**Background**
Schools, sign shops and small decorators want pictures printed straight onto finished indoor walls, where films peel and hand painting takes days. We will sell them, from our catalogue, a portable UV inkjet printer that stands in front of a wall and prints on it.

**Goals**
- Print 1.4 m wide and 1.8 m high in one set-up, starting no more than 400 mm above the floor. Longer pictures may be continued.
- Carry up to 2 kg of cyan, magenta, yellow, black and white ink.
- Print passes at 0.6 m/s, move between passes at 0.1 m/s, and correct the distance to the wall at 20 mm/s.
- Keep the nozzles within 3 mm of the wall, over relief of up to 15 mm.
- Join neighbouring passes within 0.2 mm.

**Constraints**
- 300 machines a year. The catalogue price is about €7,500, so building one may cost €3,500.
- Work under a 3 m ceiling and take at most 1.1 m of floor from the wall. Anything lower than 180 mm above the floor stays 150 mm off the wall, clear of skirting and pipes.
- At most 75 kg in all, and no piece longer than 2 m, so that two people can move it in a van.
- Stand free, without fixings in wall or floor, and not tip on a 10° slope.
- Run from one socket, 110 to 240 V, at no more than 500 W.
- Stop to IEC 60204-1: one button stops motion and UV light, and nothing restarts by itself. Nothing may fall when the power fails.
- Controls at standing height, which take a hand leaning on them with 50 N. A carrying handle takes 300 N.
- Plaster dust is normal.

**Design reasoning**

### What the wall asks of the machine
The head must reach over 2 m up a wall from a base that is not fixed to anything. Small errors at the floor therefore grow at the top, and mass high up costs both stability and drive force. I count on about 62 kg in all: 13 kg of it stays on the floor, and carriage and head take about 9.4 kg. With 2 kg of ink, 11.4 kg goes up and down and 51 kg goes along the wall.

### Which part moves which way

| Choice | Taken | Rejected | What settles it |
|---|---|---|---|
| Base | ladder track on levelling feet | vehicle on the bare floor | a 1 mm dip under a 290 mm wheelbase moves a head at 2.35 m by 2347/290 = 8 mm |
| Print passes | vertical | horizontal | 11.4 kg reverses at each pass, not 51 kg |
| Lift drive | toothed belt | screw, 10 mm lead | at 0.6 m/s the screw turns at 3600 rpm; one 2 m long and 16 mm thick whirls at a few hundred |
| Lift guide | V wheels in the columns' own slots | steel ball rails | 4.8 m of rail, with joints to align and balls to keep free of dust |
| Wall distance | screw | belt | the screw locks itself and needs no brake |

### Track and trolley
Two 1 m sections of 40 × 40 profile make a track 2000 × 540 mm. The trolley runs on four acetal rollers. Eight V wheels in the rails' outer slots keep it from lifting or wandering. Between the buffers it travels 1636 mm.

A fixed belt lies along the track. Two rollers lead it up over a 20-tooth pulley, which moves the trolley 100 mm a turn. A bare 200-step motor would step 0.5 mm, too coarse for the passes to join; a 10:1 gearbox makes it 0.05 mm. The rated 300 N needs 300 × 0.0159 = 4.8 N m at the pulley, or 0.48 N m from a 1.2 N m motor, and accelerates 51 kg at 5.9 m/s². With 300 N of belt tension, the runs leave the pulley at 80° and load its shaft with 2 × 300 × sin 80° = 590 N. The gearbox is bought with a shaft rated for 700 N radial.

### A mast that comes apart
Two columns stand 200 mm apart, one behind the other as seen from the wall, with the lift belt between them. Each has four lengths, the longest 940 mm, joined by strips in the slots. Along the track the mast is only 40 mm deep, so two braces meet it at 1833 mm and cut its free length from 2400 to 775 mm. The head hangs toward the wall, so a step at the rated 300 N with the carriage at the top loads the far brace most, with 1.1 times the carriage's push: 11.4 × 5.9 × 1.1 × 2.2/0.21 = 775 N, or about 900 N with the column's own mass.

### Lift
The moving weight is 11.4 × 9.81 = 112 N. The rated 190 N leaves 78 N, or 6.8 m/s². It takes 3.0 N m at the pulley and, through a 3:1 belt stage, 1.0 N m at 1080 rpm from a 3.1 N m motor. The motor's torque at that speed is to be tested. Its 2 N m brake holds 2 × 3/0.0159 = 377 N.

The encoder gives 1000 × 4 × 3/100 = 120 counts per millimetre, which time the drops, so no scale is needed on the mast.

### Reaching past the skirting
The head sits on an 8 mm arm that reaches over the track. Two miniature rails with four blocks carry it through 100 mm of stroke. As the lift speeds up, 3.6 kg at 315 mm from the blocks' middle gives 3.6 × (9.81 + 6.8) × 0.315 = 19 N m, or about 150 N on the worst block. The rated 150 N needs about 0.16 N m at the 2 mm lead screw; the motor has 0.45.

Two ultrasonic sensors, above and below the head, measure the wall. An eccentric turns the head to square its nozzle rows. The lamp's window is 111 mm below the nozzles, so an upward pass is cured after 0.19 s. Ink from a downward pass is cured only by an upward run in the same lane.

### Pieces at 300 a year
No piece has a mould or die of its own, which serves the price.

| Pieces | Material | Process and what it asks |
|---|---|---|
| Rails, columns, braces, beams | aluminium 6063-T6 | sawn profile; cross members milled to length, as they set the gauge |
| Deck, carriage plate, head arm, ties | aluminium 6061-T6, 8 mm | laser-cut; then milled, drilled or tapped as needed |
| Motor plates, head plate | aluminium 6061-T6 | milled in two or three set-ups |
| Foot, roller and nut blocks, pulley fork | aluminium 6061-T6 bar | sawn and drilled, milled where needed |
| Covers, control box, drive guard | steel DC01, 1.2 mm | laser-cut, bent, powder-coated |
| Shelf, inner panel, hinge plates | aluminium 5052-H32, 2 to 4 mm | laser-cut, bent |
| Sensor and screen brackets | steel S355, 3 mm | laser-cut, bent |
| Rollers, V wheels | acetal | turned, with pressed bearings |
| Spacers, pillars, bushes | steel 11SMnPb30 | turned |
| Strain reliefs | PETG | printed flat |

Motors, belts, pulleys, miniature rails, castors, supplies, drivers, screen, print head, lamp, tanks and dampers are bought.

### Leads, tubes and the stop circuit
The control box stands at the end away from the wall, where its weight counters the head. The carriage's leads climb the near brace and pass through a drag chain hung at 1540 mm, near the middle of the stroke, so 1.3 m of chain serves 2 m of travel. Flat cables, ink tubes and leads cross to the head in slack loops from a strain relief on the carriage. A second one on the arm takes all but the leads of lamp and sensors.

The stop button's normally closed contact is wired through the screen's plug, so a pulled plug stops the machine too. The button drops a relay and a contactor. They cut motor power, step inputs and lamp, and the brake closes. The relay stays off until Start is given.

### Assembly and service
1. Splice and level the track.
2. Build the trolley with its drives and column feet, and run it on from one end.
3. Set the guide wheels; clamp and tension the track belt.
4. Lower the finished carriage onto the short feet, then add the upper columns, ties and lift belt.
5. Fit chain, braces, control box, screen and tray.

The box is screwed down from outside and parts at round plugs. The front of the drive guard comes off alone to show the belt.

### Check against the brief
- **Picture:** met; 1.63 × 1.85 m, from 373 mm above the floor. Of the 2 m stroke, the first 0.6²/(2 × 6.8) = 26 mm bring the head up to speed, and the last 126 mm bring the lamp past the picture's top edge.
- **Ink:** missed; five 300 ml tanks hold 1.5 l, or 1.65 kg at 1.1 kg/l. 2 kg needs larger tanks.
- **Speeds:** sized for 0.6 m/s, 0.1 m/s and 20 mm/s; to be tested.
- **Relief:** the 100 mm stroke covers 15 mm. At full speed the head follows slopes of only 20/600, or 1 in 30; steeper relief needs slower passes. The nozzles lie flush in a flat plate that reaches 114 mm to one side, and on slopes along the track over 3/114, or 1 in 38, it touches before they come within 3 mm: missed. It must be narrowed or set back; holding 3 mm is then to be tested.
- **Joined passes:** 0.05 mm steps; gearbox play and mast sway are to be tested. The rails' sag between the feet, magnified 8 times at the head, has yet to be worked out.
- **Room:** met; 2.62 m high and 0.97 m from the wall. The trolley stays 218 mm off the wall with the head fully retracted, and the head's lowest rigid point, the lamp, stays 213 mm above the floor.
- **Mass:** about 62 kg, or 64 kg with ink, against 75 kg; to be weighed. **Longest piece:** met, a 1.75 m brace; the belts coil up.
- **Tipping:** about 12° toward the wall with the carriage at the top, an estimate to be tested.
- **Power:** the 24 V loads take 116 W, the head board 30 W and lifting 114 W. That leaves 240 W for losses; to be measured.
- **Stop:** the circuit provides it, to be tested. The standard wants a palm-operated button on yellow, which must replace the drawn 13 mm cap. The red button sits in the tray beside the screen, 1.12 m above the floor; on the control box's end it would be at only 437 mm, which misses standing height.
- **Power failure:** met; the brake holds 3.4 times the weight. It sits on the motor and there is no fall catch, so a broken belt drops the carriage; protection against that is missed. This is the main weakness. Before release the carriage must get a catch that stops it whichever of the two belts breaks, drop-tested with full tanks. The speed that trips it, its grip on the columns and the force with which it stops 11.4 kg have still to be worked out; the model lacks this catch.
- **Controls:** the tray is at 1.12 m and the screen's middle near 1.24 m. The mains switch (0.36 m) and the buttons and knobs on the lowered carriage and its lamp (0.24 to 0.39 m) miss standing height and must move up. A 50 N lean on the tray's corner bends its arm with 50 × 0.33 = 16.5 N m, about 32 MPa over 48 × 8 mm; the bar's brackets are to be tested.
- **Handle:** 150 N on each foot puts about 90 MPa into the channel under it; the whole cover is to be pull-tested.
- **Dust:** the lift shaft's bearings are bought shielded; the rollers' and V wheels' must be too, and the box's fan needs a filter, which the model lacks. Mast and track are open and must be wiped; to be tested.
- **Cost:** not costed, so €3,500 isn't shown; all pieces have to be priced before release. Profile slots used as guides, and laser-cut plate without tooling, serve it.

design.py (build123d, millimetres) builds the pieces and their assembly, and ends with product, the parts list, where each made piece names the folder of its shop programs. Its other words: bodies: what moves as one, the first standing still; joins: how the copies of a body hold; joints: a tree, each at 0 in the pose drawn; stops: copies that meet at the end of a range; couples: gears, screws, belts and cables; cables: drawn only; order: each copy with the way it comes from, and how far; show: about six seconds of the product at work; slings: cloth or cord fast to two bodies; yearly: how many are made in a year; spec: the ratings, loads, sizes and flows of such a product; drives: what moves each axis; tools: tool points with their payload; unit: two parts of one bought reducer or screw. Part 1 of 5:

FILE: design.py
"""Rail-guided vertical UV wall printer: track along x, wall toward +y, mast along z."""

import math
from collections import defaultdict

from build123d import *


X, Y, Z = Vector(1, 0, 0), Vector(0, 1, 0), Vector(0, 0, 1)
SIDES = (-1, 1)
ON_BASE = (Align.CENTER, Align.CENTER, Align.MIN)

# Threads: pitch and clearance hole
PITCH = {3: 0.5, 4: 0.7, 5: 0.8, 6: 1.0, 8: 1.25}
CLEAR = {3: 3.4, 4: 4.5, 5: 5.5, 6: 6.6, 8: 9.0}
LEAD_IN = 0.5
CLINCH_HOLE, CLINCH_HOLE_M4, CLINCH_HOLE_M6 = 4.2, 5.4, 8.7  # for press nuts and standoffs
DOWEL_D, DOWEL_L, DOWEL_SEAT, DOWEL_SLIP = 3, 10, 2.98, 3.02  # ISO 2338 m6, and the reamed holes that it is pressed or slid into

# Plate and sheet
PLATE_T, THICK_T, ANGLE_T, BRACKET_T, CLIP_T, COVER_T = 8, 10, 4, 3, 2, 1.2

# Slotted profiles, slot 8: (lip, width of the room, depth of its straight wall, depth of the floor)
PROFILE, LIGHT = 40, 30
SLOT_W, SLOT_V, CORE_D = 8, 1, 6.8
SLOT = {PROFILE: (4, 20, 8.2, 12.5), LIGHT: (2.5, 16.4, 5.5, 9)}
STRIP_L, STRIP_W, STRIP_T = 100, 15, 6
STRIP_HOLES = (-37.5, -12.5, 12.5, 37.5)
CORNER_LEG, CORNER_W, CORNER_T, CORNER_HOLE = 38, 28, 4, 22

# Track
SECTION_L, TRACK_W, RAIL_BOTTOM = 1000, 540, 90
RAIL_Z, RAIL_TOP = RAIL_BOTTOM + PROFILE / 2, RAIL_BOTTOM + PROFILE
RAIL_YS = (PROFILE / 2, TRACK_W - PROFILE / 2)
END_X = SECTION_L - PROFILE / 2
CASTOR_XS = (-895, -155, 80, 915)
CASTOR_SWIVELS = ((225, 225, 90, 225), (270, 225, 270, 60))  # near rail, far rail
CASTOR_HOLES, CASTOR_WHEEL_D, CASTOR_TRAIL, FOOT_OFFSET = 60, 50, 28, 22
BUFFER_D, BUFFER_H, BUFFER_CORE = 20, 24, 10
BUFFER_Y = 315  # the track's buffers stand beside the belt

# Belts and pulleys: 5M for travel and lift, 3GT for the lift's first stage
BELT_PITCH, BELT_W, BELT_T, PULLEY_TEETH, PULLEY_R, PULLEY_BORE = 5, 15, 1.8, 20, 15.35, 10
MM_PER_TURN = BELT_PITCH * PULLEY_TEETH
STAGE_W, STAGE_T, STAGE_CENTRES = 9, 1.3, 88
SMALL_TEETH, SMALL_R, LARGE_TEETH, LARGE_R = 20, 9.17, 60, 28.27
PULLEY_HUB, STAGE_HUB = 13, 10  # from the middle of the teeth to the two set screws
CLAMP_L, CLAMP_W, CLAMP_T, CLAMP_HOLES, PAD_T = 50, 40, 6, 32, 4
CLAMP_ADJUST = 12  # a clamp slides by a tooth's pitch and the stretch of its belt
LUG_YS, LUG_H, JACK_RISE, JACK_OFFSET = (27, 35), 21, 15, 6  # a tension clamp's lug, and the two holes in it for a jack screw
CLAMP_CHANNEL, GROOVE_W, GROOVE_DEPTH = 1.7, 3, 2.1  # the channel is shallower than the belt's back is thick
CLAMP_GROOVES = range(-CLAMP_W // 2, CLAMP_W // 2 + 1, BELT_PITCH)  # HTD 5M: a groove for every tooth, also for the one on the clamp's edge
BELT_Y, BELT_Z = TRACK_W / 2, RAIL_TOP + CLAMP_T - CLAMP_CHANNEL

# Motor faces: NEMA 23 and NEMA 17 (size, bolt square, pilot)
NEMA23, NEMA23_HOLES, NEMA23_PILOT = 57, 47.14, 38.1
NEMA17, NEMA17_HOLES, NEMA17_PILOT = 42, 31, 22
GEARBOX_RATIO, GEARBOX_L, TRAVEL_MOTOR_L, LIFT_MOTOR_L, BRAKE_L, GAP_MOTOR_L = 10, 53, 56, 105, 36, 40
GEARBOX_SHAFT = 14  # the NEMA 23 gearbox's output, which carries both runs of the track belt

# Wheels: bearing (bore, outside, width)
ROLLER_D, ROLLER_W, ROLLER_BEARING, ROLLER_SPACER = 36, 18, (8, 22, 7), 8
WHEEL_D, WHEEL_RIB, WHEEL_OFFSET, WHEEL_BEARING, WHEEL_SPACER = 29, 1, 12.5, (6, 19, 6), 3.5
WHEEL_W = 2 * WHEEL_BEARING[2] + WHEEL_RIB  # a guide wheel has a bearing on each side of its rib
BEARING_GRIP, BEARING_LIP = 0.09, 0.3  # the acetal's bore is so much under the bearing; a roller's bearing snaps in behind a lip
WHEEL_PRELOAD = 0.04  # the guide wheels are set so far into their slots
WHEEL_LAND = SLOT_W / 2 + SLOT_V - (WHEEL_D / 2 - WHEEL_OFFSET) + WHEEL_PRELOAD

# Trolley
TROLLEY_X, DECK_W, OVERHANG = -280, 350, 25
DECK_L = TRACK_W + 2 * OVERHANG
BEAM_W, BEAM_BOTTOM = 2 * LIGHT, 170
BEAM_DX = (DECK_W - BEAM_W) / 2
CROSS_BAR_L = DECK_W - 2 * BEAM_W
CROSS_BAR_YS = [TRACK_W / 2 + s * (DECK_L - LIGHT) / 2 for s in SIDES]  # between the beams' ends
DECK_BOTTOM = BEAM_BOTTOM + LIGHT
DECK_TOP = DECK_BOTTOM + PLATE_T
DECK_AT = Vector(TROLLEY_X, TRACK_W / 2, DECK_BOTTOM)
BLOCK_T, BLOCK_R = 22, 8
BLOCK_H = BEAM_BOTTOM - RAIL_Z - WHEEL_W / 2 - WHEEL_SPACER
JACK_T, JACK_H, JACK_DROP = 6, 54, 30  # the plates on the beams' far ends, and their screws' place under the cores
ROLLER_Z = RAIL_TOP + ROLLER_D / 2
INNER_SLOT_DX, OUTER_SLOT_DX = BEAM_DX - LIGHT / 2, BEAM_DX + LIGHT / 2
DECK_SCREWS = [Vector(TROLLEY_X + s * INNER_SLOT_DX, y, DECK_TOP) for s in SIDES for y in (225, 400, 550)]

# Travel drive under the deck
DRIVE_Z, IDLER_DX, DRIVE_PLATE_W, DRIVE_PLATE_H, DRIVE_PLATE_HOLES = 168, 38, 110, 62, 84
IDLER_Z = BELT_Z + BELT_T + ROLLER_D / 2
DRIVE_AT = Vector(TROLLEY_X, BELT_Y - ROLLER_BEARING[2] / 2 - ROLLER_SPACER, DRIVE_Z)
DRIVE_SCREWS = [Vector(TROLLEY_X + s * DRIVE_PLATE_HOLES / 2, DRIVE_AT.Y - THICK_T / 2, DECK_TOP) for s in SIDES]
HOME_L, HOME_OUT, HOME_DROP = 50, 18, 17  # M12 switch: length, and its place on its bracket

# Mast
MAST_X, MAST_Y, COLUMN_PITCH = -210, 400, 200
COLUMN_YS = (MAST_Y - COLUMN_PITCH / 2, MAST_Y + COLUMN_PITCH / 2)
COLUMN_LENGTHS = {"Foot column": 420, "Lower column": 940, "Upper column": 720, "Top column": 320}
MAST_BACK, MAST_FRONT = MAST_X - PROFILE / 2, MAST_X + PROFILE / 2
MAST_TOP = DECK_TOP + sum(COLUMN_LENGTHS.values())
FOOT_BLOCK, FOOT_CHEEK, FOOT_H = (80, 70), (100, 35), 52  # they tie the columns' feet to the right beam, and stay 25 under the carriage
FOOT_RISES, FOOT_BLOCK_SCREW_Y, FOOT_GRIP, FOOT_HOLD = (14, 38), -30, 26, 39.5  # their screws, and what those into column and beam grip
TIE_H, TIE_ZS, TOP_TIE_Z = 40, (1130, 1540, 1990, 2360), MAST_TOP - 20
TIE_HOLES = [(s * COLUMN_PITCH / 2, z) for s in SIDES for z in (-11, 11)]
TOP_HUB_L = 20
FORK_W, FORK_GAP, FORK_WEB, FORK_H, FORK_RISE, FORK_HOLES = 42, TOP_HUB_L + 0.2, 4, 46, 12, 31
BRACE_L, BRACE_LEAN, BRACE_FOOT_X = 1745, 5.5, -420
HINGE_R, HINGE_ARC_R, HINGE_OUT, HINGE_Z, HINGE_HOLES = 52, 40, 20, 1833, 56
SHOE_W, SHOE_H, SHOE_FOOT, SHOE_RISES, SHOE_OUT = 60, 70, 40, (30, 56), 27
SHOE_XS = [TROLLEY_X - BEAM_DX + s * LIGHT / 2 for s in SIDES]  # over the beam's slots

# Carriage: its origin is the middle of the housing's lower edge, on the plate's face
CARRIAGE_AT = Vector(MAST_FRONT + 5 + PLATE_T, MAST_Y, 290)
CARRIAGE_W, HOUSING_D, HOUSING_H, SEAM_Z, PLATE_PROUD = 298, 92, 285, 130, 4
LIFT_STROKE = 2000
CARRIAGE_WHEEL_Y, CARRIAGE_WHEEL_ZS = (COLUMN_PITCH + PROFILE) / 2 + WHEEL_OFFSET, (16, 269)
WHEEL_STANDOFF = CARRIAGE_AT.X - PLATE_T - MAST_X - WHEEL_W / 2
PILLAR_D, ECCENTRIC, ECCENTRIC_D, ECCENTRIC_FLATS = 10, 0.75, 10, 14
LIFT_CLAMP_ZS, CABLE_HOLE_D, CABLE_HOLE_Z = (253, 173), 26, 131  # a clamp for each end of the belt
COVER_EDGE_ZS = {"tank": (140,), "board": (28, 112)}
WAIST_W, YOKE_Z = 170, 253  # behind the tanks the plate narrows, under a yoke for the upper wheels
GUARD_RELIEF = 140  # over the drive guard, the plate ends flush with the housing

# Lift drive at the mast's foot
LIFT_SHAFT_AT = Vector(CARRIAGE_AT.X - PLATE_T - PAD_T - BELT_T - PULLEY_R, MAST_Y, DECK_TOP + 24)
LIFT_TOP_Z = TOP_TIE_Z + FORK_RISE
SHAFT_BEARING, BEARING_FLANGE, SHAFT_SEAT = (10, 22, 6), 1.5, 21.98
PILLOW_W, PILLOW_YS, PILLOW_H, PILLOW_WEB = 40, (-24, 32), 42, 5.5  # the web lies nearer to the belt than a tooth is high, and keeps it in mesh
PILLOW_HOLES = [(s * 14, y) for s in SIDES for y in (PILLOW_YS[0] + THICK_T / 2, PILLOW_YS[1] - THICK_T / 2)]
STAGE_Y, STAGE_RISE = -40, 11
STAGE_WELL, STAGE_WELL_DEPTH = (58, 24), 6.5  # the large pulley dips into a blind well in the deck, with room beside it to slide the belt on
LIFT_MOTOR_AT = LIFT_SHAFT_AT + Vector(-math.sqrt(STAGE_CENTRES**2 - STAGE_RISE**2), PILLOW_YS[0], STAGE_RISE)
MOTOR_PLATE_W, MOTOR_PLATE_HOLES, MOTOR_ADJUST = 84, 70, 4
GUARD_AT, GUARD_XS, GUARD_YS, GUARD_H, GUARD_FOOT = Vector(LIFT_SHAFT_AT.X, MAST_Y, DECK_TOP), (-134, 35), (-62, 42), 56.5, 16  # 25 stay free under the carriage, for a finger
GUARD_BACK_X, GUARD_STEP, GUARD_SEAM_Y, GUARD_SLOT = -55, (-43, -41), 9, (BELT_W + 8, 8)
GUARD_HOLES = [(x, GUARD_YS[0] - 9, 0) for x in (-120, -50)]
GUARD_FRONT_HOLES = [(GUARD_XS[1] + 9, y, 0) for y in (-50, 25)]

# Drag chain 10 x 20 inside, bend radius 28
CHAIN_X, CHAIN_Y, CHAIN_R, CHAIN_W, CHAIN_T, CHAIN_PITCH = -204, 327.5, 28, 26, 12.5, 13
CHAIN_LINKS, CHAIN_TIE_Z = 92, TIE_ZS[1]
CHAIN_BEND_Z = CHAIN_TIE_Z - TIE_H / 2 - CHAIN_LINKS * CHAIN_PITCH
CHAIN_END_L, CHAIN_LUG_Y, CHAIN_HOLES = 4 * CHAIN_PITCH, -17, 20
CLIP_ZS, CLIP_BORE, CLIP_OUT = (600, 1000), 26, 17  # clips that hold the cable bundle on the near brace

# Gap slide, in the carriage's coordinates
GUIDE_L, GUIDE_START, GUIDE_ZS, GUIDE_HOLES = 220, -75, (40, 100), (10, 60, 135, 210)
GUIDE_W, GUIDE_DOWEL_YS, GUIDE_DOWEL_PROUD = 12, (-50, 120), 2.5  # the lower rail lies on two dowels
SLIDER_YS, SLIDER_H, SLIDER_HOLES, SLIDER_THREAD = (30, 100), 13, 20, 3.5  # MGN12H
GAP_RANGE, GAP_STOP_Y = (-80, 20), 63
SCREW_X, SCREW_Z, SCREW_L, SCREW_LEAD = 42, 70, 145, 2
GAP_PLATE_Y, GAP_PLATE_W, GAP_PLATE_ZS, GAP_PLATE_HOLES = -103, 64, (20, 96), (52, 86)
ARM_START, ARM_H = 6, 100
ARM_X = SLIDER_H + PLATE_T / 2
NUT_BLOCK_T, NUT_BLOCK_H, NUT_BLOCK_HOLES, NUT_PCD = 12, 32, 22, 16
GAP_HOME_Y, GAP_HOME_Z = ARM_START + GAP_RANGE[0] - 1.5, 32

# Tanks, shelf and boards, in the carriage's coordinates
TANK_YS, TANK_D, TANK_W, TANK_H, TANK_WALL, NECK_D = (-116, -58, 0, 58, 116), 60, 52, 120, 2, 32
TANK_CLEAR, TANK_OUTLET, TANK_STIRRER = 3, X * -5, Vector(-18, -14)
BARB_D, SEAL_DEPTH = 3, 1.15  # for ink tube 4 x 2.5; the groove of the stirrer's O-ring
TANK_X = HOUSING_D - COVER_T - TANK_CLEAR - TANK_D / 2
LID_SKIRT, LID_SCREWS = 14, [(s * 94, 277) for s in SIDES]
SHELF_Z, SHELF_W, SHELF_SCREWS, SHELF_SCREW_Z, SHELF_BOTTOM = 150, 280, (-57, -35, 35, 57), 167, 5  # a key reaches the screws between columns and belt
POST_L, BOARD_POST_L = 25, 10
SHELF_X = HOUSING_D - COVER_T - POST_L
TANK_BACK_X, LEDGE_Z = POST_L - COVER_T, SHELF_Z + COVER_T  # above its ledge the housing is only as deep as the tanks
TANK_BACK_POSTS, LEDGE_SCREWS = [(s * SHELF_SCREWS[-1], 262) for s in SIDES], [(12, s * 105) for s in SIDES]
OUTLETS = [Vector(TANK_X, y, SHELF_Z) + TANK_OUTLET for y in TANK_YS]
STIRRER_AT = Vector(TANK_X, TANK_YS[-1], SHELF_Z) + TANK_STIRRER
TANK_COVER_POSTS = [(y, 138) for y in (-122, 0, 122)]
BOARD_COVER_POSTS = [(y, z) for y in (-122, 0, 122) for z in (12, 123)]
CARRIAGE_BOARD, CARRIAGE_BOARD_AT = (180, 94), (35, 67)
INK_BOARD, INK_BOARD_AT = (68, 94), (-94, 67)
INK_PORTS = {"lamp": (-19, 47), "heater": (-6.5, 47), "stirrer": (5.5, 47), "24 V": (19, 47), "control": (34, -24)}  # the plugs' mouths
HARNESS_SLOT, HARNESS_W, HARNESS_Z = (-117, -12), 20, 128
BOARD_T, BOARD_EDGE = 1.6, 4.5
LEVEL_SLOT, LEVEL_Z = (48, 5), 231
VENT, VENT_PITCH, VENT_COUNT, VENT_Y, VENT_Z = (84, 3), 9.5, 8, 88, 63
WINDOW, WINDOW_Z = (64, 24), 66
BUTTONS, KNOB_AT = [(137, 40), (137, 81)], (22, 97)

# Head: its origin is the middle of the face that looks at the wall
HEAD_AT = Vector(CARRIAGE_AT.X + ARM_X, 870, 347)
HEAD_W, HEAD_D, FLOOR_T = 148, 148, 6
HEAD_FLOOR = -HEAD_W / 2 + FLOOR_T
HEAD_X, HEAD_NOSE, HEAD_HOLES, HEAD_HOLE_D, HEAD_BACK = 40, (36, 44), (44, 76), 4, 42  # the piezo head, in its lamp's lane
HEAD_DATUM, HEAD_SKEW = [(HEAD_X + 22, s * 28) for s in SIDES]  # it swings on a dowel, and is turned by an eccentric
SKEW_D, SKEW_L, SKEW_THROW, DATUM_PROUD = 6, 7.5, 0.3, 3
HEAD_PLATE_SCREWS, HEAD_COVER_ZS, FLOOR_SCREWS, FLOOR_EDGE_Y = (-40, 0, 40), (-58, 58), (-30, -75), -132
ARM_DOWEL_ZS, ARM_DOWEL_DEPTH = (-58, 58), 6
COVER_POST, COVER_RETURN = (-131, 64), 14
DAMPER_ZS, DAMPER_L, DAMPER_INLET, HOLDER_ZS = [11 * k - 27.5 for k in range(6)], 36, 9, (-6, 20)  # two for white, then the four colours
HOLDER_Y = -HEAD_BACK - DAMPER_L
SPLITTER_Y, SPLITTER_Z, SPLITTER_L = HOLDER_Y - 3, sum(DAMPER_ZS[:2]) / 2, 12
SENSOR_Y, SENSOR_RISE, SENSOR_NOSE, SENSOR_SCREWS, SENSOR_BRACKET_W = -108, 23, 7, (-124, -138), 30  # M18 ultrasonic sensors
LAMP_MOUNT = (40, 90, 15)
LAMP, LAMP_AT, LAMP_HOLES, LAMP_WINDOW = (50, 105, 45), Vector(45, -92, -HEAD_W / 2 - LAMP_MOUNT[2]), 70, (44, 30)
CAP_PLATE, CAP_DEPTH, CAP_SQUEEZE = (64, 136, THICK_T), 5, 0.6
MAGNET_D, MAGNET_T, MAGNET_ZS = 15, 5, (-55, 55)
PIN_ZS, PIN_D, PIN_LAND, PIN_L, PIN_TIP, PIN_SEAT, PIN_ROOT = (-33, 33), 8, 2.5, 7.5, 1.6, 5.5, 8  # the cap's tapered pins
PIN_HOLE, PIN_LEAD = PIN_D + 0.3, 1.2

# Flat cables, tubes and leads hang slack across the gap slide, between a strain relief on the arm and one on the apron
RELIEF, RELIEF_SCREW_Z, LANE_Z, LANE_D = (41, 8, 108), 39, 49, 4
LANES = [4 + 5.5 * k for k in range(7)]
HEAD_RELIEF, CARRIAGE_RELIEF = Vector(PLATE_T / 2, -142, 0), Vector(SHELF_X - RELIEF[0], 136, HEAD_AT.Z - CARRIAGE_AT.Z)
RIBBON_W, RIBBON_T, RIBBON_ZS, RIBBON_BOW, RIBBON_R = 32, 0.4, (-17, 17), 46, 52
RIBBON_SOCKET, RIBBON_SLOT, BOARD_SOCKET_YS = (25, -22), (103, 116), (80, 88)  # on the head, in the apron, behind the carriage board

# Control box: its origin is the middle of its underside
BOX_L, BOX_D, BOX_H, BOX_FLANGE = DECK_W, 220, 254, 26
FLOOR_LIP, FLANGE_STARTS = 45, (47, 22)  # the ends' front and rear flanges begin so high
BOX_AT = Vector(TROLLEY_X, BOX_D / 2 - OVERHANG, DECK_TOP)
BOX_SCREW_X, BOX_SCREW_ZS, BOX_SCREW_Y = 159, (35, 222), 92
BOX_TABS, BOX_TAB_W = [(s * OUTER_SLOT_DX, BOX_D / 2 + 10) for s in SIDES], 24  # the box is screwed down from outside: by two tabs behind it,
BOX_NUTS = [(s * 100, (LIGHT - BOX_D) / 2) for s in SIDES]  # and by two nuts in its floor, from under the near cross bar
LID_FLANGE, CHANNEL, CAP_PARK, SYRINGE_PARK = 14, (30, 204, 12), (-70, 150), (-5, 150)
FAN, FAN_T, FAN_HOLES, FAN_AT = 120, 25, 105, (10, 157)
ROCKER_AT, ROCKER_HOLE, INLET_AT, INLET_HOLE = (-82, 154), (28, 22), (-82, 116), (27.2, 31.2)  # IEC 60320 C14 with fuse drawer
SOCKETS = {"travel": (-65, 45), "lift": (-25, 45), "encoder": (-65, 85), "switches": (-25, 85), "carriage": (80, 85), "screen": (80, 45)}  # GX16
DATA_SOCKETS = {"fibre": (45, 85), "usb": (45, 45)}
HANDLE_L, HANDLE_H, HANDLE_W, HANDLE_T = 170, 54, 24, 20
BACK_SCREWS = [(s * HANDLE_L / 2, BOX_H - 8.5) for s in SIDES]  # they hang the back on the cover, in line with the handle's feet
PANEL_L, PANEL_H, PANEL_Y, PANEL_FOOT = 276, 238, 20, 75  # the inner panel and all on it
PANEL_STUDS = [(x, 82) for x in (-100, 0, 100)]
EARTH_STUDS = {"front": (150, -50, COVER_T), "rear": (160, 50, COVER_T), "cover": (50, -70, BOX_H - COVER_T), "back": (0, BOX_D / 2 - COVER_T, 120)}
CONTACTOR_AT, CONTACTOR_HOLES, CONTACTOR_H, CONTACTOR_TABS = (120, 186), 60, 53, (18, 16)
SHUNT_AT, SHUNT_HOLES, SHUNT_H, UNIT_FOOT = (-112, 188), 80, 30, 2
HEAD_SUPPLY, HEAD_SUPPLY_AT, HEAD_SUPPLY_HOLES = (52, 90, 33), (45, -75), 100  # on the floor
SUPPLIES = {"Motor supply": ((215, 115), (20, 72), (150, 50)), "Logic supply": ((159, 97), (0, 186), (78, 66))}  # size, middle, hole grid
DRIVER_XS, DRIVER_Z, DRIVER_HOLES, DRIVER_FOOT = (-121, -77, -33), 75, 112, 3.5
MAIN_BOARD, MAIN_BOARD_AT = (190, 86), (20, 188)
IO_BOARD, IO_BOARD_AT = (136, 112), (66, 76)
IO_PORTS = {"24 V": (56, -24), "contactor": (-20, -24), "ready": (20, 2.5), "start": (-4, -34.5), "stop": (58, -4), "fan": (58, 8), "switches": (58, 26),
            "carriage": (26, -46), "screen": (41, -46), "main 24 V": (52, -46),
            "brake": (-58, -10), "travel": (-58, 38), "lift": (-58, 23), "gap": (-58, 8), "main": (6, 23)}

# Screen and tray
BAR_X, BAR_YS, BAR_Z = MAST_BACK - LIGHT / 2, (125, 530), 1180
SCREEN, SCREEN_TILT, SCREEN_AT, VESA = (280, 225, 35), 15, Vector(-198, 113, 1238), 75  # the middle of its back; VESA 75
SCREEN_BAR_YS = (140, 162)
TRAY_AT = Vector(-375, 83, 1114)  # where the post's axis meets the tray's underside
TRAY, TRAY_DX, TRAY_EAR = (195, 145), -12.5, 40
TRAY_ARM_Z, TRAY_ARM_YS = BAR_Z - LIGHT / 2 - PLATE_T, (180, 220)  # the arm lies under the bar
TRAY_POST_L, TRAY_BLOCK, TRAY_BLOCK_R = TRAY_ARM_Z - TRAY_AT.Z - PLATE_T, (25, 25, 14), 3
KEYBOARD, KEYBOARD_HEIGHTS, KEYS, KEY_PITCH = (90, 116), (10, 22), (5, 6), 16.5
KEYBOARD_AT, MOUSE_AT = Vector(25, -97, PLATE_T), Vector(-66, -105, PLATE_T)  # on the tray
STOP_AT, STOP_D = (-92, -34), 16  # in the tray's rear corner, beside the screen


def seat(point, out, along=None):
    """A place at point whose z looks along out."""
    return Plane(Vector(point), x_dir=along, z_dir=out).location


def grid(wide, high=None, about=(0, 0)):
    """The corners of a hole pattern."""
    return [(about[0] + a * wide / 2, about[1] + b * (high or wide) / 2) for a in SIDES for b in SIDES]


def board_holes(size, about=(0, 0)):
    return grid(size[0] - 2 * BOARD_EDGE, size[1] - 2 * BOARD_EDGE, about)


def slab(x0, x1, y0, y1, z0, z1, mode=Mode.ADD):
    with Locations(((x0 + x1) / 2, (y0 + y1) / 2, (z0 + z1) / 2)):
        Box(abs(x1 - x0), abs(y1 - y0), abs(z1 - z0), mode=mode)


def boss(points, way, d, length, mode=Mode.ADD):
    with Locations(*[seat(p, way) for p in points]):
        Cylinder(d / 2, length, align=ON_BASE, mode=mode)


def drill(points, way, d, depth):
    boss(points, way, d, depth, Mode.SUBTRACT)


def tap(points, way, size, depth):
    """Blind threads, drilled three pitches deeper."""
    drill(points, way, size, depth)
    drill(points, way, round(size - PITCH[size] + 0.001, 1), depth + 3 * PITCH[size])


def counterbore(points, way, size, depth, under=0.5):
    """For cap screws whose heads sink so far under the face."""
    drill(points, way, CLEAR[size], depth)
    drill(points, way, {3: 6.5, 4: 8, 5: 10, 6: 11, 8: 15}[size], size + under)


def lead_in(point, way, d, size=LEAD_IN):
    with Locations(seat(point, way)):
        Cone(d / 2 + size, d / 2, size, align=ON_BASE, mode=Mode.SUBTRACT)


def turned(*outline, mode=Mode.ADD):
    """Revolves an outline of (radius, z) about z."""
    with BuildSketch(Plane.XZ) as half:
        with BuildLine():
            Polyline(*outline, close=True)
        make_face()
    revolve(half.sketch, Axis.Z, mode=mode)


def hexagon(flats, z, height, mode=Mode.ADD):
    with BuildSketch(Plane.XY.offset(z)) as outline:
        RegularPolygon(flats / 2, 6, major_radius=False)
    extrude(outline.sketch, height, mode=mode)


def flange(start, end, out, up, height, t, wider=0):
    """An edge flange with an inside radius of t. start and end lie on its outer corner, out points away
    from the sheet that carries it, up along the flange; its straight part is wider by so much at each end."""
    start, end = Vector(start), Vector(end)
    along, sense = (end - start).normalized(), out.cross(up).dot((end - start).normalized())
    plane = Plane(start if sense > 0 else end, x_dir=out, z_dir=along * sense)
    with BuildSketch(plane) as bend:
        with Locations((-2 * t, 2 * t)):
            Circle(2 * t)
            Circle(t, mode=Mode.SUBTRACT)
        Rectangle(2 * t, 2 * t, align=(Align.MAX, Align.MIN), mode=Mode.INTERSECT)
    extrude(bend.sketch, (end - start).length, dir=plane.z_dir)
    if height > 2 * t:
        with BuildSketch(plane.offset(-wider)) as leg:
            with Locations((0, 2 * t)):
                Rectangle(t, height - 2 * t, align=(Align.MAX, Align.MIN))
        extrude(leg.sketch, (end - start).length + 2 * wider, dir=plane.z_dir)


def slotted_section(size, cells=1):
    """The section of a slotted profile, cells squares wide."""
    lip, room, wall, depth = SLOT[size]
    face = size / 2
    half = [(SLOT_W / 2 + SLOT_V, face), (SLOT_W / 2, face - SLOT_V), (SLOT_W / 2, face - lip), (room / 2, face - lip), (room / 2, face - wall), (room / 2 - depth + wall, face - depth)]
    middles = [(k - (cells - 1) / 2) * size for k in range(cells)]
    slots = [Location((x, 0), turn) for x in middles for turn in (0, 180)] + [Location((middles[0], 0), 90), Location((middles[-1], 0), 270)]
    with BuildSketch() as section:
        RectangleRounded(cells * size, size, 3 if size == PROFILE else 2)
        with Locations(*slots):
            Polygon(*[(-x, y) for x, y in half], *half[::-1], align=None, mode=Mode.SUBTRACT)
        with Locations(*[(x, 0) for x in middles]):
            Circle(CORE_D / 2, mode=Mode.SUBTRACT)
        void = face - room / 2 - 3.6
        with Locations(*grid(cells * size - void - 3.6, size - void - 3.6)):
            RectangleRounded(void, void, 1, mode=Mode.SUBTRACT)
        if cells == 2:
            quarter = [(9.4, 4), (4.8, 8.6), (4.8, 13)]
            upper = quarter + [(-x, y) for x, y in quarter[::-1]]
            Polygon(*upper, *[(-x, -y) for x, y in upper], align=None, mode=Mode.SUBTRACT)
    return section.sketch


def on_brace(z):
    """x of the braces' middle line at height z."""
    return BRACE_FOOT_X + (z - DECK_TOP) * math.tan(math.radians(BRACE_LEAN))


def hinge_screws():
    """Where the brace's slot crosses the hinge plate's arc, as (x, z)."""
    lean = math.radians(BRACE_LEAN)
    off = (MAST_BACK - HINGE_OUT - on_brace(HINGE_Z)) * math.cos(lean)
    run = math.sqrt(HINGE_ARC_R**2 - off**2)
    zs = [HINGE_Z + off * math.sin(lean) + s * run * math.cos(lean) for s in SIDES]
    return [(on_brace(z), z) for z in zs]


SCREEN_PLACE = Pos(SCREEN_AT) * Rot(X=-SCREEN_TILT)
SHOE_SCREWS = [Vector(x, y - PROFILE / 2 - SHOE_OUT, DECK_TOP) for y in COLUMN_YS for x in SHOE_XS]
PILLOW_SCREWS = [Vector(LIFT_SHAFT_AT.X + x, MAST_Y + y, DECK_BOTTOM) for x, y in PILLOW_HOLES]
MOTOR_PLATE_SCREWS = [Vector(LIFT_MOTOR_AT.X + s * MOTOR_PLATE_HOLES / 2, LIFT_MOTOR_AT.Y - THICK_T / 2, DECK_BOTTOM) for s in SIDES]
BOX_SCREWS = [BOX_AT + Vector(x, y, 0) for x, y in BOX_TABS]
BOX_NUT_SCREWS = [BOX_AT + Vector(x, y, BEAM_BOTTOM - DECK_TOP) for x, y in BOX_NUTS]
COLUMN_FEET = [Vector(MAST_X, y, DECK_TOP) for y in COLUMN_YS]
FOOT_BLOCK_SCREWS = [Vector(TROLLEY_X + dx, COLUMN_YS[0] + FOOT_BLOCK_SCREW_Y, DECK_TOP) for dx in (INNER_SLOT_DX, OUTER_SLOT_DX)]
FOOT_CHEEK_SCREWS = [Vector(TROLLEY_X + INNER_SLOT_DX, COLUMN_YS[1] - (PROFILE + FOOT_CHEEK[1]) / 2, DECK_TOP)]
ARM_IN_HEAD = CARRIAGE_AT - HEAD_AT  # takes the carriage's coordinates to the head's
SLIDER_SCREWS = [hole for y in SLIDER_YS for z in GUIDE_ZS for hole in grid(SLIDER_HOLES, about=(y, z))]
GUIDE_SCREWS = [(GUIDE_START + y, z) for y in GUIDE_HOLES for z in GUIDE_ZS]
CHAIN_END_SCREWS = [(CHAIN_Y + 2 * CHAIN_R + CHAIN_LUG_Y - MAST_Y, CHAIN_BEND_Z + CHAIN_END_L - 10 - k * CHAIN_HOLES - CARRIAGE_AT.Z) for k in (0, 1)]
NUT_SCREWS = [(s * NUT_PCD / 2, 0) for s in SIDES]
UNIT_STUDS = [Vector(x, PANEL_Y, z + s * holes / 2) for (x, z), holes in ((CONTACTOR_AT, CONTACTOR_HOLES), (SHUNT_AT, SHUNT_HOLES)) for s in SIDES]
HEAD_SUPPLY_STUDS = [(HEAD_SUPPLY_AT[0] + s * HEAD_SUPPLY_HOLES / 2, HEAD_SUPPLY_AT[1], 0) for s in SIDES]
HEAD_SCREWS = grid(*HEAD_HOLES, about=(HEAD_X, 0))
GUIDE_DOWELS = [(y, GUIDE_ZS[0] - (GUIDE_W + DOWEL_D) / 2) for y in GUIDE_DOWEL_YS]
RELIEF_SCREWS = [Z * (s * RELIEF_SCREW_Z) for s in SIDES]


# Track


def make_profile(size, length, cells=1):
    with BuildPart() as profile:
        extrude(slotted_section(size, cells), length)
    return profile.part


def make_track_rail():
    return make_profile(PROFILE, SECTION_L)


def make_cross_member():
    return make_profile(PROFILE, TRACK_W - 2 * PROFILE)


def make_joint_strip():
    with BuildPart() as strip:
        with BuildSketch():
            RectangleRounded(STRIP_L, STRIP_W, 3)
        extrude(amount=STRIP_T)
        drill([(x, 0, 0) for x in STRIP_HOLES], Z, 6, STRIP_T)
    return strip.part


def clamp_outline(reach):
    """The belt runs along y."""
    with BuildSketch() as outline:
        with Locations((0, -CLAMP_W / 2)):
            RectangleRounded(CLAMP_L, CLAMP_W / 2 + reach, 3, align=(Align.CENTER, Align.MIN))
        with GridLocations(CLAMP_HOLES, 0, 2, 1):
            SlotCenterToCenter(CLAMP_ADJUST, CLEAR[6], rotation=90, mode=Mode.SUBTRACT)
    return outline.sketch


def make_belt_pad():
    with BuildPart() as pad:
        extrude(clamp_outline(LUG_YS[1]), PAD_T)
    return pad.part


def belt_bed():
    """Cuts a clamp's channel, and the grooves for the belt's teeth."""
    Box(BELT_W + 1, 2 * LUG_YS[1], CLAMP_CHANNEL, align=ON_BASE, mode=Mode.SUBTRACT)
    with BuildSketch() as grooves:
        with Locations(*[(0, y) for y in CLAMP_GROOVES]):
            SlotCenterToCenter(BELT_W + 1, GROOVE_W)
    extrude(grooves.sketch, CLAMP_CHANNEL + GROOVE_DEPTH, mode=Mode.SUBTRACT)


def make_belt_clamp():
    with BuildPart() as clamp:
        extrude(clamp_outline(CLAMP_W / 2), CLAMP_T)
        belt_bed()
    return clamp.part


def make_tension_clamp():
    """Its jack screw pushes against a cross member, or passes the plain hole and draws a second clamp nearer."""
    inner, outer = LUG_YS
    with BuildPart() as clamp:
        extrude(clamp_outline(outer), LUG_H)
        slab(-CLAMP_L, CLAMP_L, -CLAMP_W, inner, CLAMP_T, LUG_H, Mode.SUBTRACT)
        belt_bed()
        for s, d in zip(SIDES, (CLEAR[6], 6)):
            drill([(s * JACK_OFFSET, outer, JACK_RISE)], -Y, d, outer - inner)
    return clamp.part


# Trolley


def make_trolley_beam():
    with BuildPart() as beam:
        extrude(slotted_section(LIGHT, cells=2), DECK_L)
        drill([(s * LIGHT / 2, 0, DECK_L) for s in SIDES], -Z, 8, 18)
    return beam.part


def make_trolley_cross_bar():
    """The control box's front screws pass through it."""
    with BuildPart() as bar:
        extrude(slotted_section(LIGHT), CROSS_BAR_L)
        drill([(0, LIGHT / 2, CROSS_BAR_L / 2 + x) for x, _ in BOX_NUTS], -Y, CLEAR[6], LIGHT)
    return bar.part


def make_jack_plate():
    """Its origin lies between a beam's cores."""
    with BuildPart() as plate:
        with BuildSketch():
            with Locations((0, (LIGHT - JACK_H) / 2)):
                RectangleRounded(BEAM_W, JACK_H, 3)
        extrude(amount=JACK_T)
        drill([(s * LIGHT / 2, 0, 0) for s in SIDES], Z, CLEAR[8], JACK_T)
        drill([(0, -JACK_DROP, 0)], Z, 6, JACK_T)
    return plate.part


def make_deck():
    w, l = DECK_W / 2, DECK_L / 2
    step = COLUMN_YS[0] + PROFILE / 2 + 4 - DECK_AT.Y  # behind the foot block it leaves the beam's outer slot free
    edge = MAST_BACK + FOOT_CHEEK[0] - DECK_AT.X
    here = lambda points: [(p.X - DECK_AT.X, p.Y - DECK_AT.Y, 0) for p in points]
    with BuildPart() as deck:
        with BuildSketch() as outline:
            Polygon((-w, -l), (w, -l), (w, step), (edge, step), (edge, l), (-w, l), align=None)
            fillet(outline.vertices(), 4)
            with Locations((0, BOX_D / 2 - l - 5)):
                RectangleRounded(200, 130, 15, mode=Mode.SUBTRACT)  # lightening under the box
            with Locations(*here(MOTOR_PLATE_SCREWS)):
                SlotCenterToCenter(MOTOR_ADJUST, CLEAR[6], mode=Mode.SUBTRACT)
        extrude(amount=PLATE_T)
        with BuildSketch(Plane.XY.offset(PLATE_T)):
            with Locations(*here([LIFT_SHAFT_AT + Y * (STAGE_Y - STAGE_W / 2)])):
                RectangleRounded(*STAGE_WELL, 6)
        extrude(amount=-STAGE_WELL_DEPTH, mode=Mode.SUBTRACT)
        drill(here(DECK_SCREWS + BOX_SCREWS + BOX_NUT_SCREWS + SHOE_SCREWS + FOOT_BLOCK_SCREWS + FOOT_CHEEK_SCREWS + DRIVE_SCREWS + PILLOW_SCREWS), Z, CLEAR[6], PLATE_T)
        drill(here(COLUMN_FEET), Z, CLEAR[8], PLATE_T)
        drill(here([GUARD_AT + p for p in GUARD_HOLES + GUARD_FRONT_HOLES]), Z, 4, PLATE_T)
    return deck.part


def make_roller_block():
    with BuildPart() as block:
        with BuildSketch():
            RectangleRounded(BEAM_W, BLOCK_T, BLOCK_R)
        extrude(amount=BLOCK_H)
        drill([(s * LIGHT / 2, 0, 0) for s in SIDES], Z, CLEAR[6], BLOCK_H)
        tap([(0, BLOCK_T / 2, BLOCK_H - BEAM_BOTTOM + ROLLER_Z)], -Y, 8, 14)
    return block.part


def wheel_bore(bearing, width):
    """A bearing's seat in the middle of a wheel, open to +z, as (radius, z) from that face down: lead-in, lip, seat, shoulder."""
    seat_r, lip_r, half = (bearing[1] - BEARING_GRIP) / 2, bearing[1] / 2 - BEARING_LIP, bearing[2] / 2
    return [(lip_r + 0.6, width / 2), (lip_r, width / 2 - 1.2), (lip_r, half + 0.5), (seat_r, half), (seat_r, -half), (bearing[1] / 2 - 1.5, -half), (bearing[1] / 2 - 1.5, -width / 2)]


def make_roller():
    r, h = ROLLER_D / 2, ROLLER_W / 2
    with BuildPart() as roller:
        turned((r - 1, -h), (r, 1 - h), (r, h - 1), (r - 1, h), *wheel_bore(ROLLER_BEARING, ROLLER_W))
    return roller.part


def guide_wheel_seat():
    """A bearing's seat, as (radius, z) from the wheel's face down to its rib."""
    r, h = (WHEEL_BEARING[1] - BEARING_GRIP) / 2, WHEEL_W / 2
    return [(r + 0.4, h), (r, h - 0.4), (r, WHEEL_RIB / 2), (WHEEL_BEARING[1] / 2 - 1.5, WHEEL_RIB / 2)]


def make_guide_wheel():
    """Its 45 degree flanks run on the chamfers of a profile's slot."""
    r, h = WHEEL_D / 2, WHEEL_W / 2
    half = [(r, WHEEL_LAND), (r - h + WHEEL_LAND, h), *guide_wheel_seat()]
    with BuildPart() as wheel:
        turned(*half, *[(x, -z) for x, z in half[::-1]])
    return wheel.part


def make_spacer(bore, d, length):
    with BuildPart() as spacer:
        turned((bore / 2, 0), (d / 2 - 0.3, 0), (d / 2, 0.3), (d / 2, length - 0.3), (d / 2 - 0.3, length), (bore / 2, length))
    return spacer.part


def make_roller_spacer():
    return make_spacer(8.2, 12, ROLLER_SPACER)


def make_wheel_spacer():
    return make_spacer(6.2, PILLAR_D, WHEEL_SPACER)


def make_wheel_pillar():
    """Two carry wheels; the third ends the gap slide's stroke."""
    return make_spacer(6.2, PILLAR_D, WHEEL_STANDOFF)


def make_travel_plate():
    """Hangs under the deck."""
    top = DECK_BOTTOM - DRIVE_Z
    with BuildPart() as plate:
        with BuildSketch(Plane.XZ) as outline:
            with Locations((0, top - DRIVE_PLATE_H / 2)):
                Rectangle(DRIVE_PLATE_W, DRIVE_PLATE_H)
            fillet(outline.vertices().group_by(Axis.Y)[0], 8)
        extrude(amount=THICK_T)
        drill([(0, 0, 0)], -Y, NEMA23_PILOT + 0.1, THICK_T)
        lead_in((0, -THICK_T, 0), Y, NEMA23_PILOT + 0.1)
        counterbore([(x, 0, z) for x, z in grid(NEMA23_HOLES)], -Y, 5, THICK_T)
        drill([(s * IDLER_DX, 0, IDLER_Z - DRIVE_Z) for s in SIDES], -Y, 8, THICK_T)
        tap([(s * DRIVE_PLATE_HOLES / 2, -THICK_T / 2, top) for s in SIDES], -Z, 6, 14)
    return plate.part


def make_switch_bracket():
    """Its foot lies on y = 0 about the screw."""
    t, w = CLIP_T, 12
    with BuildPart() as bracket:
        slab(-w, w, 0, t, 2 * t - HOME_DROP, 10)
        flange((-w, 0, -HOME_DROP), (w, 0, -HOME_DROP), -Z, Y, HOME_OUT + w, t)
        drill([(0, 0, 0)], Y, CLEAR[6], t)
        drill([(0, HOME_OUT, -HOME_DROP)], Z, 12.4, t)
    return bracket.part


# Lift drive


def make_bearing_block():
    """Both seats are bored in one pass."""
    (y0, y1), base = PILLOW_YS, DECK_TOP - LIFT_SHAFT_AT.Z
    with BuildPart() as block:
        slab(-PILLOW_W / 2, PILLOW_W / 2, y0, y1, base, base + PILLOW_H)
        slab(-PILLOW_W, PILLOW_W, y0 + THICK_T, y1 - THICK_T, base + PILLOW_WEB, base + PILLOW_H, Mode.SUBTRACT)
        drill([(0, y0, 0)], Y, SHAFT_SEAT, y1 - y0)
        lead_in((0, y0, 0), Y, SHAFT_SEAT)
        lead_in((0, y1, 0), -Y, SHAFT_SEAT)
        tap([(x, y, base) for x, y in PILLOW_HOLES], Z, 6, 14)
    return block.part


def make_lift_shaft():
    """Along z, with the lift pulley's middle at 0."""
    r, tip, neck = PULLEY_BORE / 2 - 0.005, STAGE_Y - 6, PILLOW_YS[1] + BEARING_FLANGE
    with BuildPart() as shaft:
        turned((0, tip), (r - 0.5, tip), (r, tip + 0.5), (r, neck), (6.5, neck), (6.5, neck + 3.5), (6, neck + 4), (0, neck + 4))
        for z in (PULLEY_HUB, STAGE_Y + STAGE_HUB):
            slab(PULLEY_BORE / 2 - 0.5, r + 1, -r, r, z - 3.5, z + 3.5, Mode.SUBTRACT)  # flats for the set screws
            slab(-r, r, PULLEY_BORE / 2 - 0.5, r + 1, z - 3.5, z + 3.5, Mode.SUBTRACT)
    return shaft.part


def make_lift_motor_plate():
    """The motor's screws end inside it, clear of the belt. It slides along the deck's slots to tension the belt."""
    base = DECK_TOP - LIFT_MOTOR_AT.Z
    with BuildPart() as plate:
        with BuildSketch(Plane.XZ) as outline:
            Rectangle(MOTOR_PLATE_W, -2 * base)
            fillet(outline.vertices().group_by(Axis.Y)[-1], 6)
        extrude(amount=THICK_T)
        drill([(0, 0, 0)], -Y, NEMA23_PILOT + 0.1, THICK_T)
        lead_in((0, 0, 0), -Y, NEMA23_PILOT + 0.1)
        drill([(x, 0, z) for x, z in grid(NEMA23_HOLES)], -Y, 5, THICK_T)
        tap([(s * MOTOR_PLATE_HOLES / 2, -THICK_T / 2, base) for s in SIDES], Z, 6, 10)
    return plate.part


def make_drive_guard():
    """Shuts in the lift's first stage. Its top steps round the motor and its plate, and has an open notch for each run of the lift belt."""
    t, h, x0, y0, (step_x, step_y) = COVER_T, GUARD_H, GUARD_XS[0], GUARD_YS[0], GUARD_STEP
    end, motor = GUARD_XS[1] - t - 0.5, PILLOW_YS[0] + 2
    with BuildPart() as guard:
        with BuildSketch(Plane.XY.offset(h)):
            Polygon((x0 + 2 * t, y0 + 2 * t), (end, y0 + 2 * t), (end, GUARD_SEAM_Y), (GUARD_BACK_X, GUARD_SEAM_Y), (GUARD_BACK_X, motor), (step_x, motor), (step_x, step_y), (x0 + 2 * t, step_y), align=None)
            with Locations(*[(s * PULLEY_R, GUARD_SEAM_Y) for s in SIDES]):
                SlotOverall(2 * GUARD_SEAM_Y + GUARD_SLOT[0], GUARD_SLOT[1], rotation=90, mode=Mode.SUBTRACT)
        extrude(amount=-t)
        flange((x0, y0 + 2 * t, h), (x0, step_y, h), -X, -Z, h - 1, t)
        flange((x0 + 2 * t, y0, h), (end, y0, h), -Y, -Z, h - 2 * t, t)
        flange((x0 + 2 * t, y0 + t, 0), (GUARD_HOLES[1][0] + 20, y0 + t, 0), -Z, -Y, GUARD_FOOT, t)
        drill(GUARD_HOLES, Z, CLEAR[4], t)
    return guard.part


def make_guard_front():
    """It closes the guard once the lift belt is round its pulley, and comes off alone to show the mesh."""
    t, h, x, (y0, y1), seam = COVER_T, GUARD_H, GUARD_XS[1], GUARD_YS, GUARD_SEAM_Y + 1
    with BuildPart() as front:
        slab(x - t, x, y0, y1 - 2 * t, 2 * t, h - 2 * t)
        flange((x - t, y0, 0), (x - t, y1 - 2 * t, 0), -Z, X, GUARD_FOOT, t)
        flange((x, seam, h), (x, y1 - 2 * t, h), Z, -X, x - GUARD_BACK_X, t)
        flange((GUARD_BACK_X, y1, h), (x - 2 * t, y1, h), Y, -Z, h, t)  # this side stands on the deck
        drill(GUARD_FRONT_HOLES, Z, CLEAR[4], t)
    return front.part


# Mast


def make_foot_column():
    with BuildPart() as column:
        extrude(slotted_section(PROFILE), COLUMN_LENGTHS["Foot column"])
        drill([(0, 0, 0)], Z, 8, 24)
    return column.part


def make_foot_block():
    """Stands before the near column, whose foot is its origin, and reaches over both of the beam's slots."""
    (length, width), face = FOOT_BLOCK, PROFILE / 2
    with BuildPart() as block:
        slab(face, face + length, face - width, face, 0, FOOT_H)
        counterbore([(face + length, 0, z) for z in FOOT_RISES], -X, 6, length, under=length - FOOT_GRIP - 6)
        counterbore([p - COLUMN_FEET[0] + Z * FOOT_H for p in FOOT_BLOCK_SCREWS], -Z, 6, FOOT_H, under=FOOT_H - FOOT_HOLD - 6)
    return block.part


def make_foot_cheek():
    """Lies against the inner side of the far column, whose foot is its origin, and reaches over the beam."""
    (length, width), face = FOOT_CHEEK, -PROFILE / 2
    with BuildPart() as cheek:
        slab(face, face + length, face - width, face, 0, FOOT_H)
        counterbore([(0, face - width, z) for z in FOOT_RISES], Y, 6, width, under=width - FOOT_GRIP - 6)
        counterbore([p - COLUMN_FEET[1] + Z * FOOT_H for p in FOOT_CHEEK_SCREWS], -Z, 6, FOOT_H, under=FOOT_H - FOOT_HOLD - 6)
    return cheek.part


def make_lower_column():
    return make_profile(PROFILE, COLUMN_LENGTHS["Lower column"])


def make_upper_column():
    return make_profile(PROFILE, COLUMN_LENGTHS["Upper column"])


def make_top_column():
    return make_profile(PROFILE, COLUMN_LENGTHS["Top column"])


def make_tie(holes, d):
    """Lies behind the columns, from x = 0 to -PLATE_T."""
    with BuildPart() as tie:
        with BuildSketch(Plane.YZ):
            RectangleRounded(COLUMN_PITCH + PROFILE, TIE_H, 2)
        extrude(amount=-PLATE_T)
        drill([(0, y, z) for y, z in TIE_HOLES], -X, CLEAR[6], PLATE_T)
        drill([(0, y, z) for y, z in holes], -X, d, PLATE_T)
    return tie.part

def make_mast_tie():
    return make_tie([(s * (CHAIN_Y - MAST_Y), z * CHAIN_HOLES / 2) for s in SIDES for z in SIDES], 4)  # takes the chain either way round


def make_top_tie():
    return make_tie([(s * FORK_HOLES / 2, 0) for s in SIDES], CLEAR[6])


def make_pulley_fork():
    axle = (LIFT_SHAFT_AT.X - MAST_BACK, -FORK_W / 2, FORK_RISE)
    with BuildPart() as fork:
        slab(0, PROFILE, -FORK_W / 2, FORK_W / 2, 2 - TIE_H / 2, 2 - TIE_H / 2 + FORK_H)
        slab(FORK_WEB, PROFILE, -FORK_GAP / 2, FORK_GAP / 2, -FORK_H, FORK_H, Mode.SUBTRACT)
        drill([axle], Y, 8, FORK_W)
        drill([axle], Y, 8.2, FORK_W / 2)
        tap([(0, s * FORK_HOLES / 2, 0) for s in SIDES], X, 6, 14)
    return fork.part


def make_brace():
    with BuildPart() as brace:
        extrude(slotted_section(PROFILE).moved(Pos(Z=-PROFILE)), BRACE_L + PROFILE)
        split(bisect_by=Plane.XY.rotated((0, -BRACE_LEAN, 0)))
    return brace.part


def make_hinge_plate():
    """Its origin is on the column's back, in the plane of the brace's outer side."""
    t = ANGLE_T
    with BuildPart() as plate:
        with BuildSketch(Plane.XZ):
            with Locations((-HINGE_OUT, 0)):
                Circle(HINGE_R)
                Rectangle(HINGE_R, 2 * HINGE_R, align=(Align.MIN, Align.CENTER), mode=Mode.SUBTRACT)
                Rectangle(HINGE_OUT - 2 * t, 2 * HINGE_R, align=(Align.MIN, Align.CENTER))
                Circle(CLEAR[4] / 2, mode=Mode.SUBTRACT)
            for start in (97, 191):
                SlotArc(Edge.make_circle(HINGE_ARC_R, Plane((-HINGE_OUT, 0, 0)), start, start + 72), CLEAR[6], mode=Mode.SUBTRACT)
        extrude(amount=t)
        flange((0, -t, -HINGE_R), (0, -t, HINGE_R), X, Y, PROFILE, t)
        drill([(0, PROFILE / 2, s * HINGE_HOLES / 2) for s in SIDES], -X, CLEAR[6], t)
    return plate.part


def make_brace_shoe():
    """Its origin is on the deck, under the middle of the brace's near side."""
    t, w = ANGLE_T, SHOE_W / 2
    with BuildPart() as shoe:
        slab(-w, w, -SHOE_FOOT, -2 * t, 0, t)
        flange((-w, 0, 0), (w, 0, 0), Y, Z, SHOE_H, t)
        drill([(x - BRACE_FOOT_X, -SHOE_OUT, 0) for x in SHOE_XS], Z, CLEAR[6], t)
        drill([(on_brace(DECK_TOP + z) - BRACE_FOOT_X, 0, z) for z in SHOE_RISES], -Y, CLEAR[6], t)
    return shoe.part


# Screen and tray


def make_screen_bar():
    return make_profile(LIGHT, BAR_YS[1] - BAR_YS[0])


def make_tray_arm():
    """Runs behind the screen, from the bar's underside to the tray's post, whose axis is its origin."""
    half, x = LIGHT / 2, BAR_X - TRAY_AT.X
    y0, y1 = (y - TRAY_AT.Y for y in TRAY_ARM_YS)
    with BuildPart() as arm:
        with BuildSketch() as outline:
            Polygon((-half, -half), (half, -half), (x - half, y0 - half), (x + half, y0 - half), (x + half, y1 + half), (x - half, y1 + half), (-half, half), align=None)
            fillet(outline.vertices(), 4)
        extrude(amount=PLATE_T)
        drill([(0, 0, 0)], Z, CLEAR[8], PLATE_T)
        drill([(x, y0, 0), (x, y1, 0)], Z, CLEAR[6], PLATE_T)
    return arm.part


def make_tray_post():
    with BuildPart() as post:
        extrude(slotted_section(LIGHT), TRAY_POST_L)
        drill([(0, 0, 0)], Z, 8, TRAY_POST_L)
    return post.part


def make_tray_block():
    """Its screw squeezes the tray against the post."""
    width, depth, height = TRAY_BLOCK
    with BuildPart() as block:
        with BuildSketch():
            RectangleRounded(width, depth, TRAY_BLOCK_R)
        extrude(amount=-height)
        counterbore([(0, 0, -height)], Z, 8, height)
    return block.part


def make_screen_bracket():
    """In the screen's coordinates: its back is y = 0."""
    t, side, h = BRACKET_T, BAR_X - LIGHT / 2 - BRACKET_T - SCREEN_AT.X, VESA / 2 + 12
    holes = [(SCREEN_PLACE.inverse() * Pos(SCREEN_AT.X + side, y, BAR_Z)).position for y in SCREEN_BAR_YS]
    low = holes[0].Z - 11
    with BuildPart() as bracket:
        slab(side + 2 * t, h, 0, t, low, h)
        flange((side, 0, low), (side, 0, h), -X, Y, 2 * t, t)
        with BuildSketch(Plane.YZ.offset(side)):
            Polygon((2 * t, low), (holes[0].Y, low), (holes[1].Y + 9, holes[1].Z - 9), (holes[1].Y + 4, holes[1].Z + 12), (20, h), (2 * t, h), align=None)
        extrude(amount=t)
        drill(holes, X, CLEAR[6], t)
        drill([(x, 0, z) for x, z in grid(VESA)], Y, CLEAR[4], t)
    return bracket.part


def make_tray():
    """A flat plate, with an ear behind for its post and a hole for the stop button."""
    with BuildPart() as tray:
        with BuildSketch():
            with Locations((TRAY_DX, -(LIGHT + TRAY[1]) / 2)):
                RectangleRounded(*TRAY, 5)
            RectangleRounded(TRAY_EAR, TRAY_EAR, 5)
        extrude(amount=PLATE_T)
        drill([(*STOP_AT, 0)], Z, STOP_D + 0.2, PLATE_T)
        drill([(0, 0, 0)], Z, CLEAR[8], PLATE_T)
    return tray.part


# Control box


def make_box_chassis():
    """Floor and both ends; the ends' flanges take the cover and the back."""
    t, l, d, h = COVER_T, BOX_L / 2, BOX_D / 2 - COVER_T, BOX_H - COVER_T
    with BuildPart() as chassis:
        slab(2 * t - l, l - 2 * t, 2 * t - d, d - 2 * t, 0, t)
        flange((3 * t - l, -d, 0), (l - 3 * t, -d, 0), -Y, Z, FLOOR_LIP, t)  # takes the cover's lower screws, and the handle's pull to the floor's nuts
        for s in SIDES:
            flange((s * l, 2 * t - d, 0), (s * l, d - 2 * t, 0), X * s, Z, h - 2 * t, t)
            flange((s * l, 2 * t - d, h), (s * l, d - 2 * t, h), Z, X * -s, BOX_FLANGE, t)
            for side, start in zip(SIDES, FLANGE_STARTS):
                flange((s * l, side * d, start), (s * l, side * d, h - 2 * t), Y * side, X * -s, BOX_FLANGE, t)
                drill([(s * BOX_SCREW_X, side * d, z) for z in BOX_SCREW_ZS], Y * -side, CLINCH_HOLE, t)
                drill([(s * BOX_SCREW_X, side * BOX_SCREW_Y, h)], -Z, CLINCH_HOLE, t)
        with BuildSketch():
            with Locations(*[(x, y - 10) for x, y in BOX_TABS]):
                RectangleRounded(BOX_TAB_W, 40, 4)
        extrude(amount=t)
        drill([(x, y, 0) for x, y in BOX_TABS], Z, CLEAR[6], t)
        drill([(x, y, 0) for x, y in BOX_NUTS], Z, CLINCH_HOLE_M6, t)
        drill([(x, y, 0) for x, y in PANEL_STUDS] + HEAD_SUPPLY_STUDS, Z, 4, t)
        with BuildSketch(Plane.YZ.offset(l)):
            with Locations(FAN_AT):
                Circle(FAN / 2 - 3)
                with Locations(*grid(FAN_HOLES)):
                    Circle(CLEAR[4] / 2)
            with Locations(ROCKER_AT):
                Rectangle(*ROCKER_HOLE)
            with Locations(INLET_AT):
                Rectangle(*INLET_HOLE)
        extrude(amount=-t, mode=Mode.SUBTRACT)
        with BuildSketch(Plane.YZ.offset(-l)):
            with Locations(*SOCKETS.values(), *DATA_SOCKETS.values()):
                Circle(8.1)
            with Locations((0, 180)), GridLocations(12, 0, 14, 1):
                SlotOverall(80, 5, rotation=90)  # air outlet
        extrude(amount=t, mode=Mode.SUBTRACT)
    return chassis.part


def make_box_cover():
    """Front and top, with a flange over the back."""
    t, l, d = COVER_T, BOX_L / 2, BOX_D / 2
    with BuildPart() as cover:
        slab(-l, l, 2 * t - d, d - t, BOX_H - t, BOX_H)
        flange((-l, -d, BOX_H), (l, -d, BOX_H), -Y, -Z, BOX_H - 0.5, t)
        flange((-l, d + t, BOX_H), (l, d + t, BOX_H), Y, -Z, LID_FLANGE, t)
        drill([(x, d, z) for x, z in BACK_SCREWS], Y, CLEAR[3] + 0.6, t)
        drill([(s * BOX_SCREW_X, -d, z) for s in SIDES for z in BOX_SCREW_ZS], Y, CLEAR[3] + 0.6, t)
        drill([(x, y, BOX_H) for x, y in grid(2 * BOX_SCREW_X, 2 * BOX_SCREW_Y)], -Z, CLEAR[3] + 0.6, t)
        drill([(s * HANDLE_L / 2, 0, BOX_H) for s in SIDES], -Z, CLEAR[6], t)
    return cover.part


def make_handle_channel():
    """Spot-welded under the cover, it takes a foot of the handle to the front and the back."""
    t, w, l = COVER_T, CHANNEL[0] / 2, CHANNEL[1] / 2
    with BuildPart() as channel:
        slab(2 * t - w, w - 2 * t, -l, l, -t, 0)
        for s in SIDES:
            flange((s * w, -l, 0), (s * w, l, 0), X * s, -Z, CHANNEL[2], t)
        drill([(0, 0, 0)], -Z, CLEAR[6] + 0.4, t)
    return channel.part


def make_box_back():
    t, d = COVER_T, BOX_D / 2
    with BuildPart() as back:
        slab(-BOX_L / 2, BOX_L / 2, d - t, d, t + 0.5, BOX_H - 2 * t - 0.3)
        drill([(s * BOX_SCREW_X, d, z) for s in SIDES for z in BOX_SCREW_ZS], -Y, CLEAR[3] + 0.6, t)
        drill([(x, d, z) for x, z in BACK_SCREWS], -Y, CLINCH_HOLE, t)
        drill([(CAP_PARK[0], d, CAP_PARK[1] + z) for z in PIN_ZS], -Y, PIN_D + 0.8, t)  # for the parked cap's pins
    return back.part


def make_inner_panel():
    """Supplies, contactor and shunt regulator behind it, drivers and boards in front."""
    t, l, floor = BRACKET_T, PANEL_L / 2, COVER_T
    with BuildPart() as panel:
        slab(-l, l, PANEL_Y, PANEL_Y + t, floor + 2 * t, PANEL_H)
        flange((20 - l, PANEL_Y, floor), (l - 20, PANEL_Y, floor), -Z, Y, PANEL_FOOT, t)
        drill([(x, y, floor) for x, y in PANEL_STUDS], Z, CLEAR[5], t)
        drill([(x, PANEL_Y, z) for _, about, holes in SUPPLIES.values() for x, z in grid(*holes, about)], Y, CLEAR[4], t)
        drill([(x, PANEL_Y, DRIVER_Z + s * DRIVER_HOLES / 2) for x in DRIVER_XS for s in SIDES] + UNIT_STUDS, Y, 4, t)
        drill([(x, PANEL_Y, z) for x, z in board_holes(MAIN_BOARD, MAIN_BOARD_AT) + board_holes(IO_BOARD, IO_BOARD_AT)], Y, CLINCH_HOLE, t)
    return panel.part


def make_board(size):
    with BuildPart() as board:
        with BuildSketch():
            RectangleRounded(*size, 2)
            with Locations(*board_holes(size)):
                Circle(1.6, mode=Mode.SUBTRACT)
        extrude(amount=BOARD_T)
    return board.part


def make_io_board():
    """Branch fuses, stop relay, contactor and brake outputs, step buffers and home inputs."""
    return make_board(IO_BOARD)
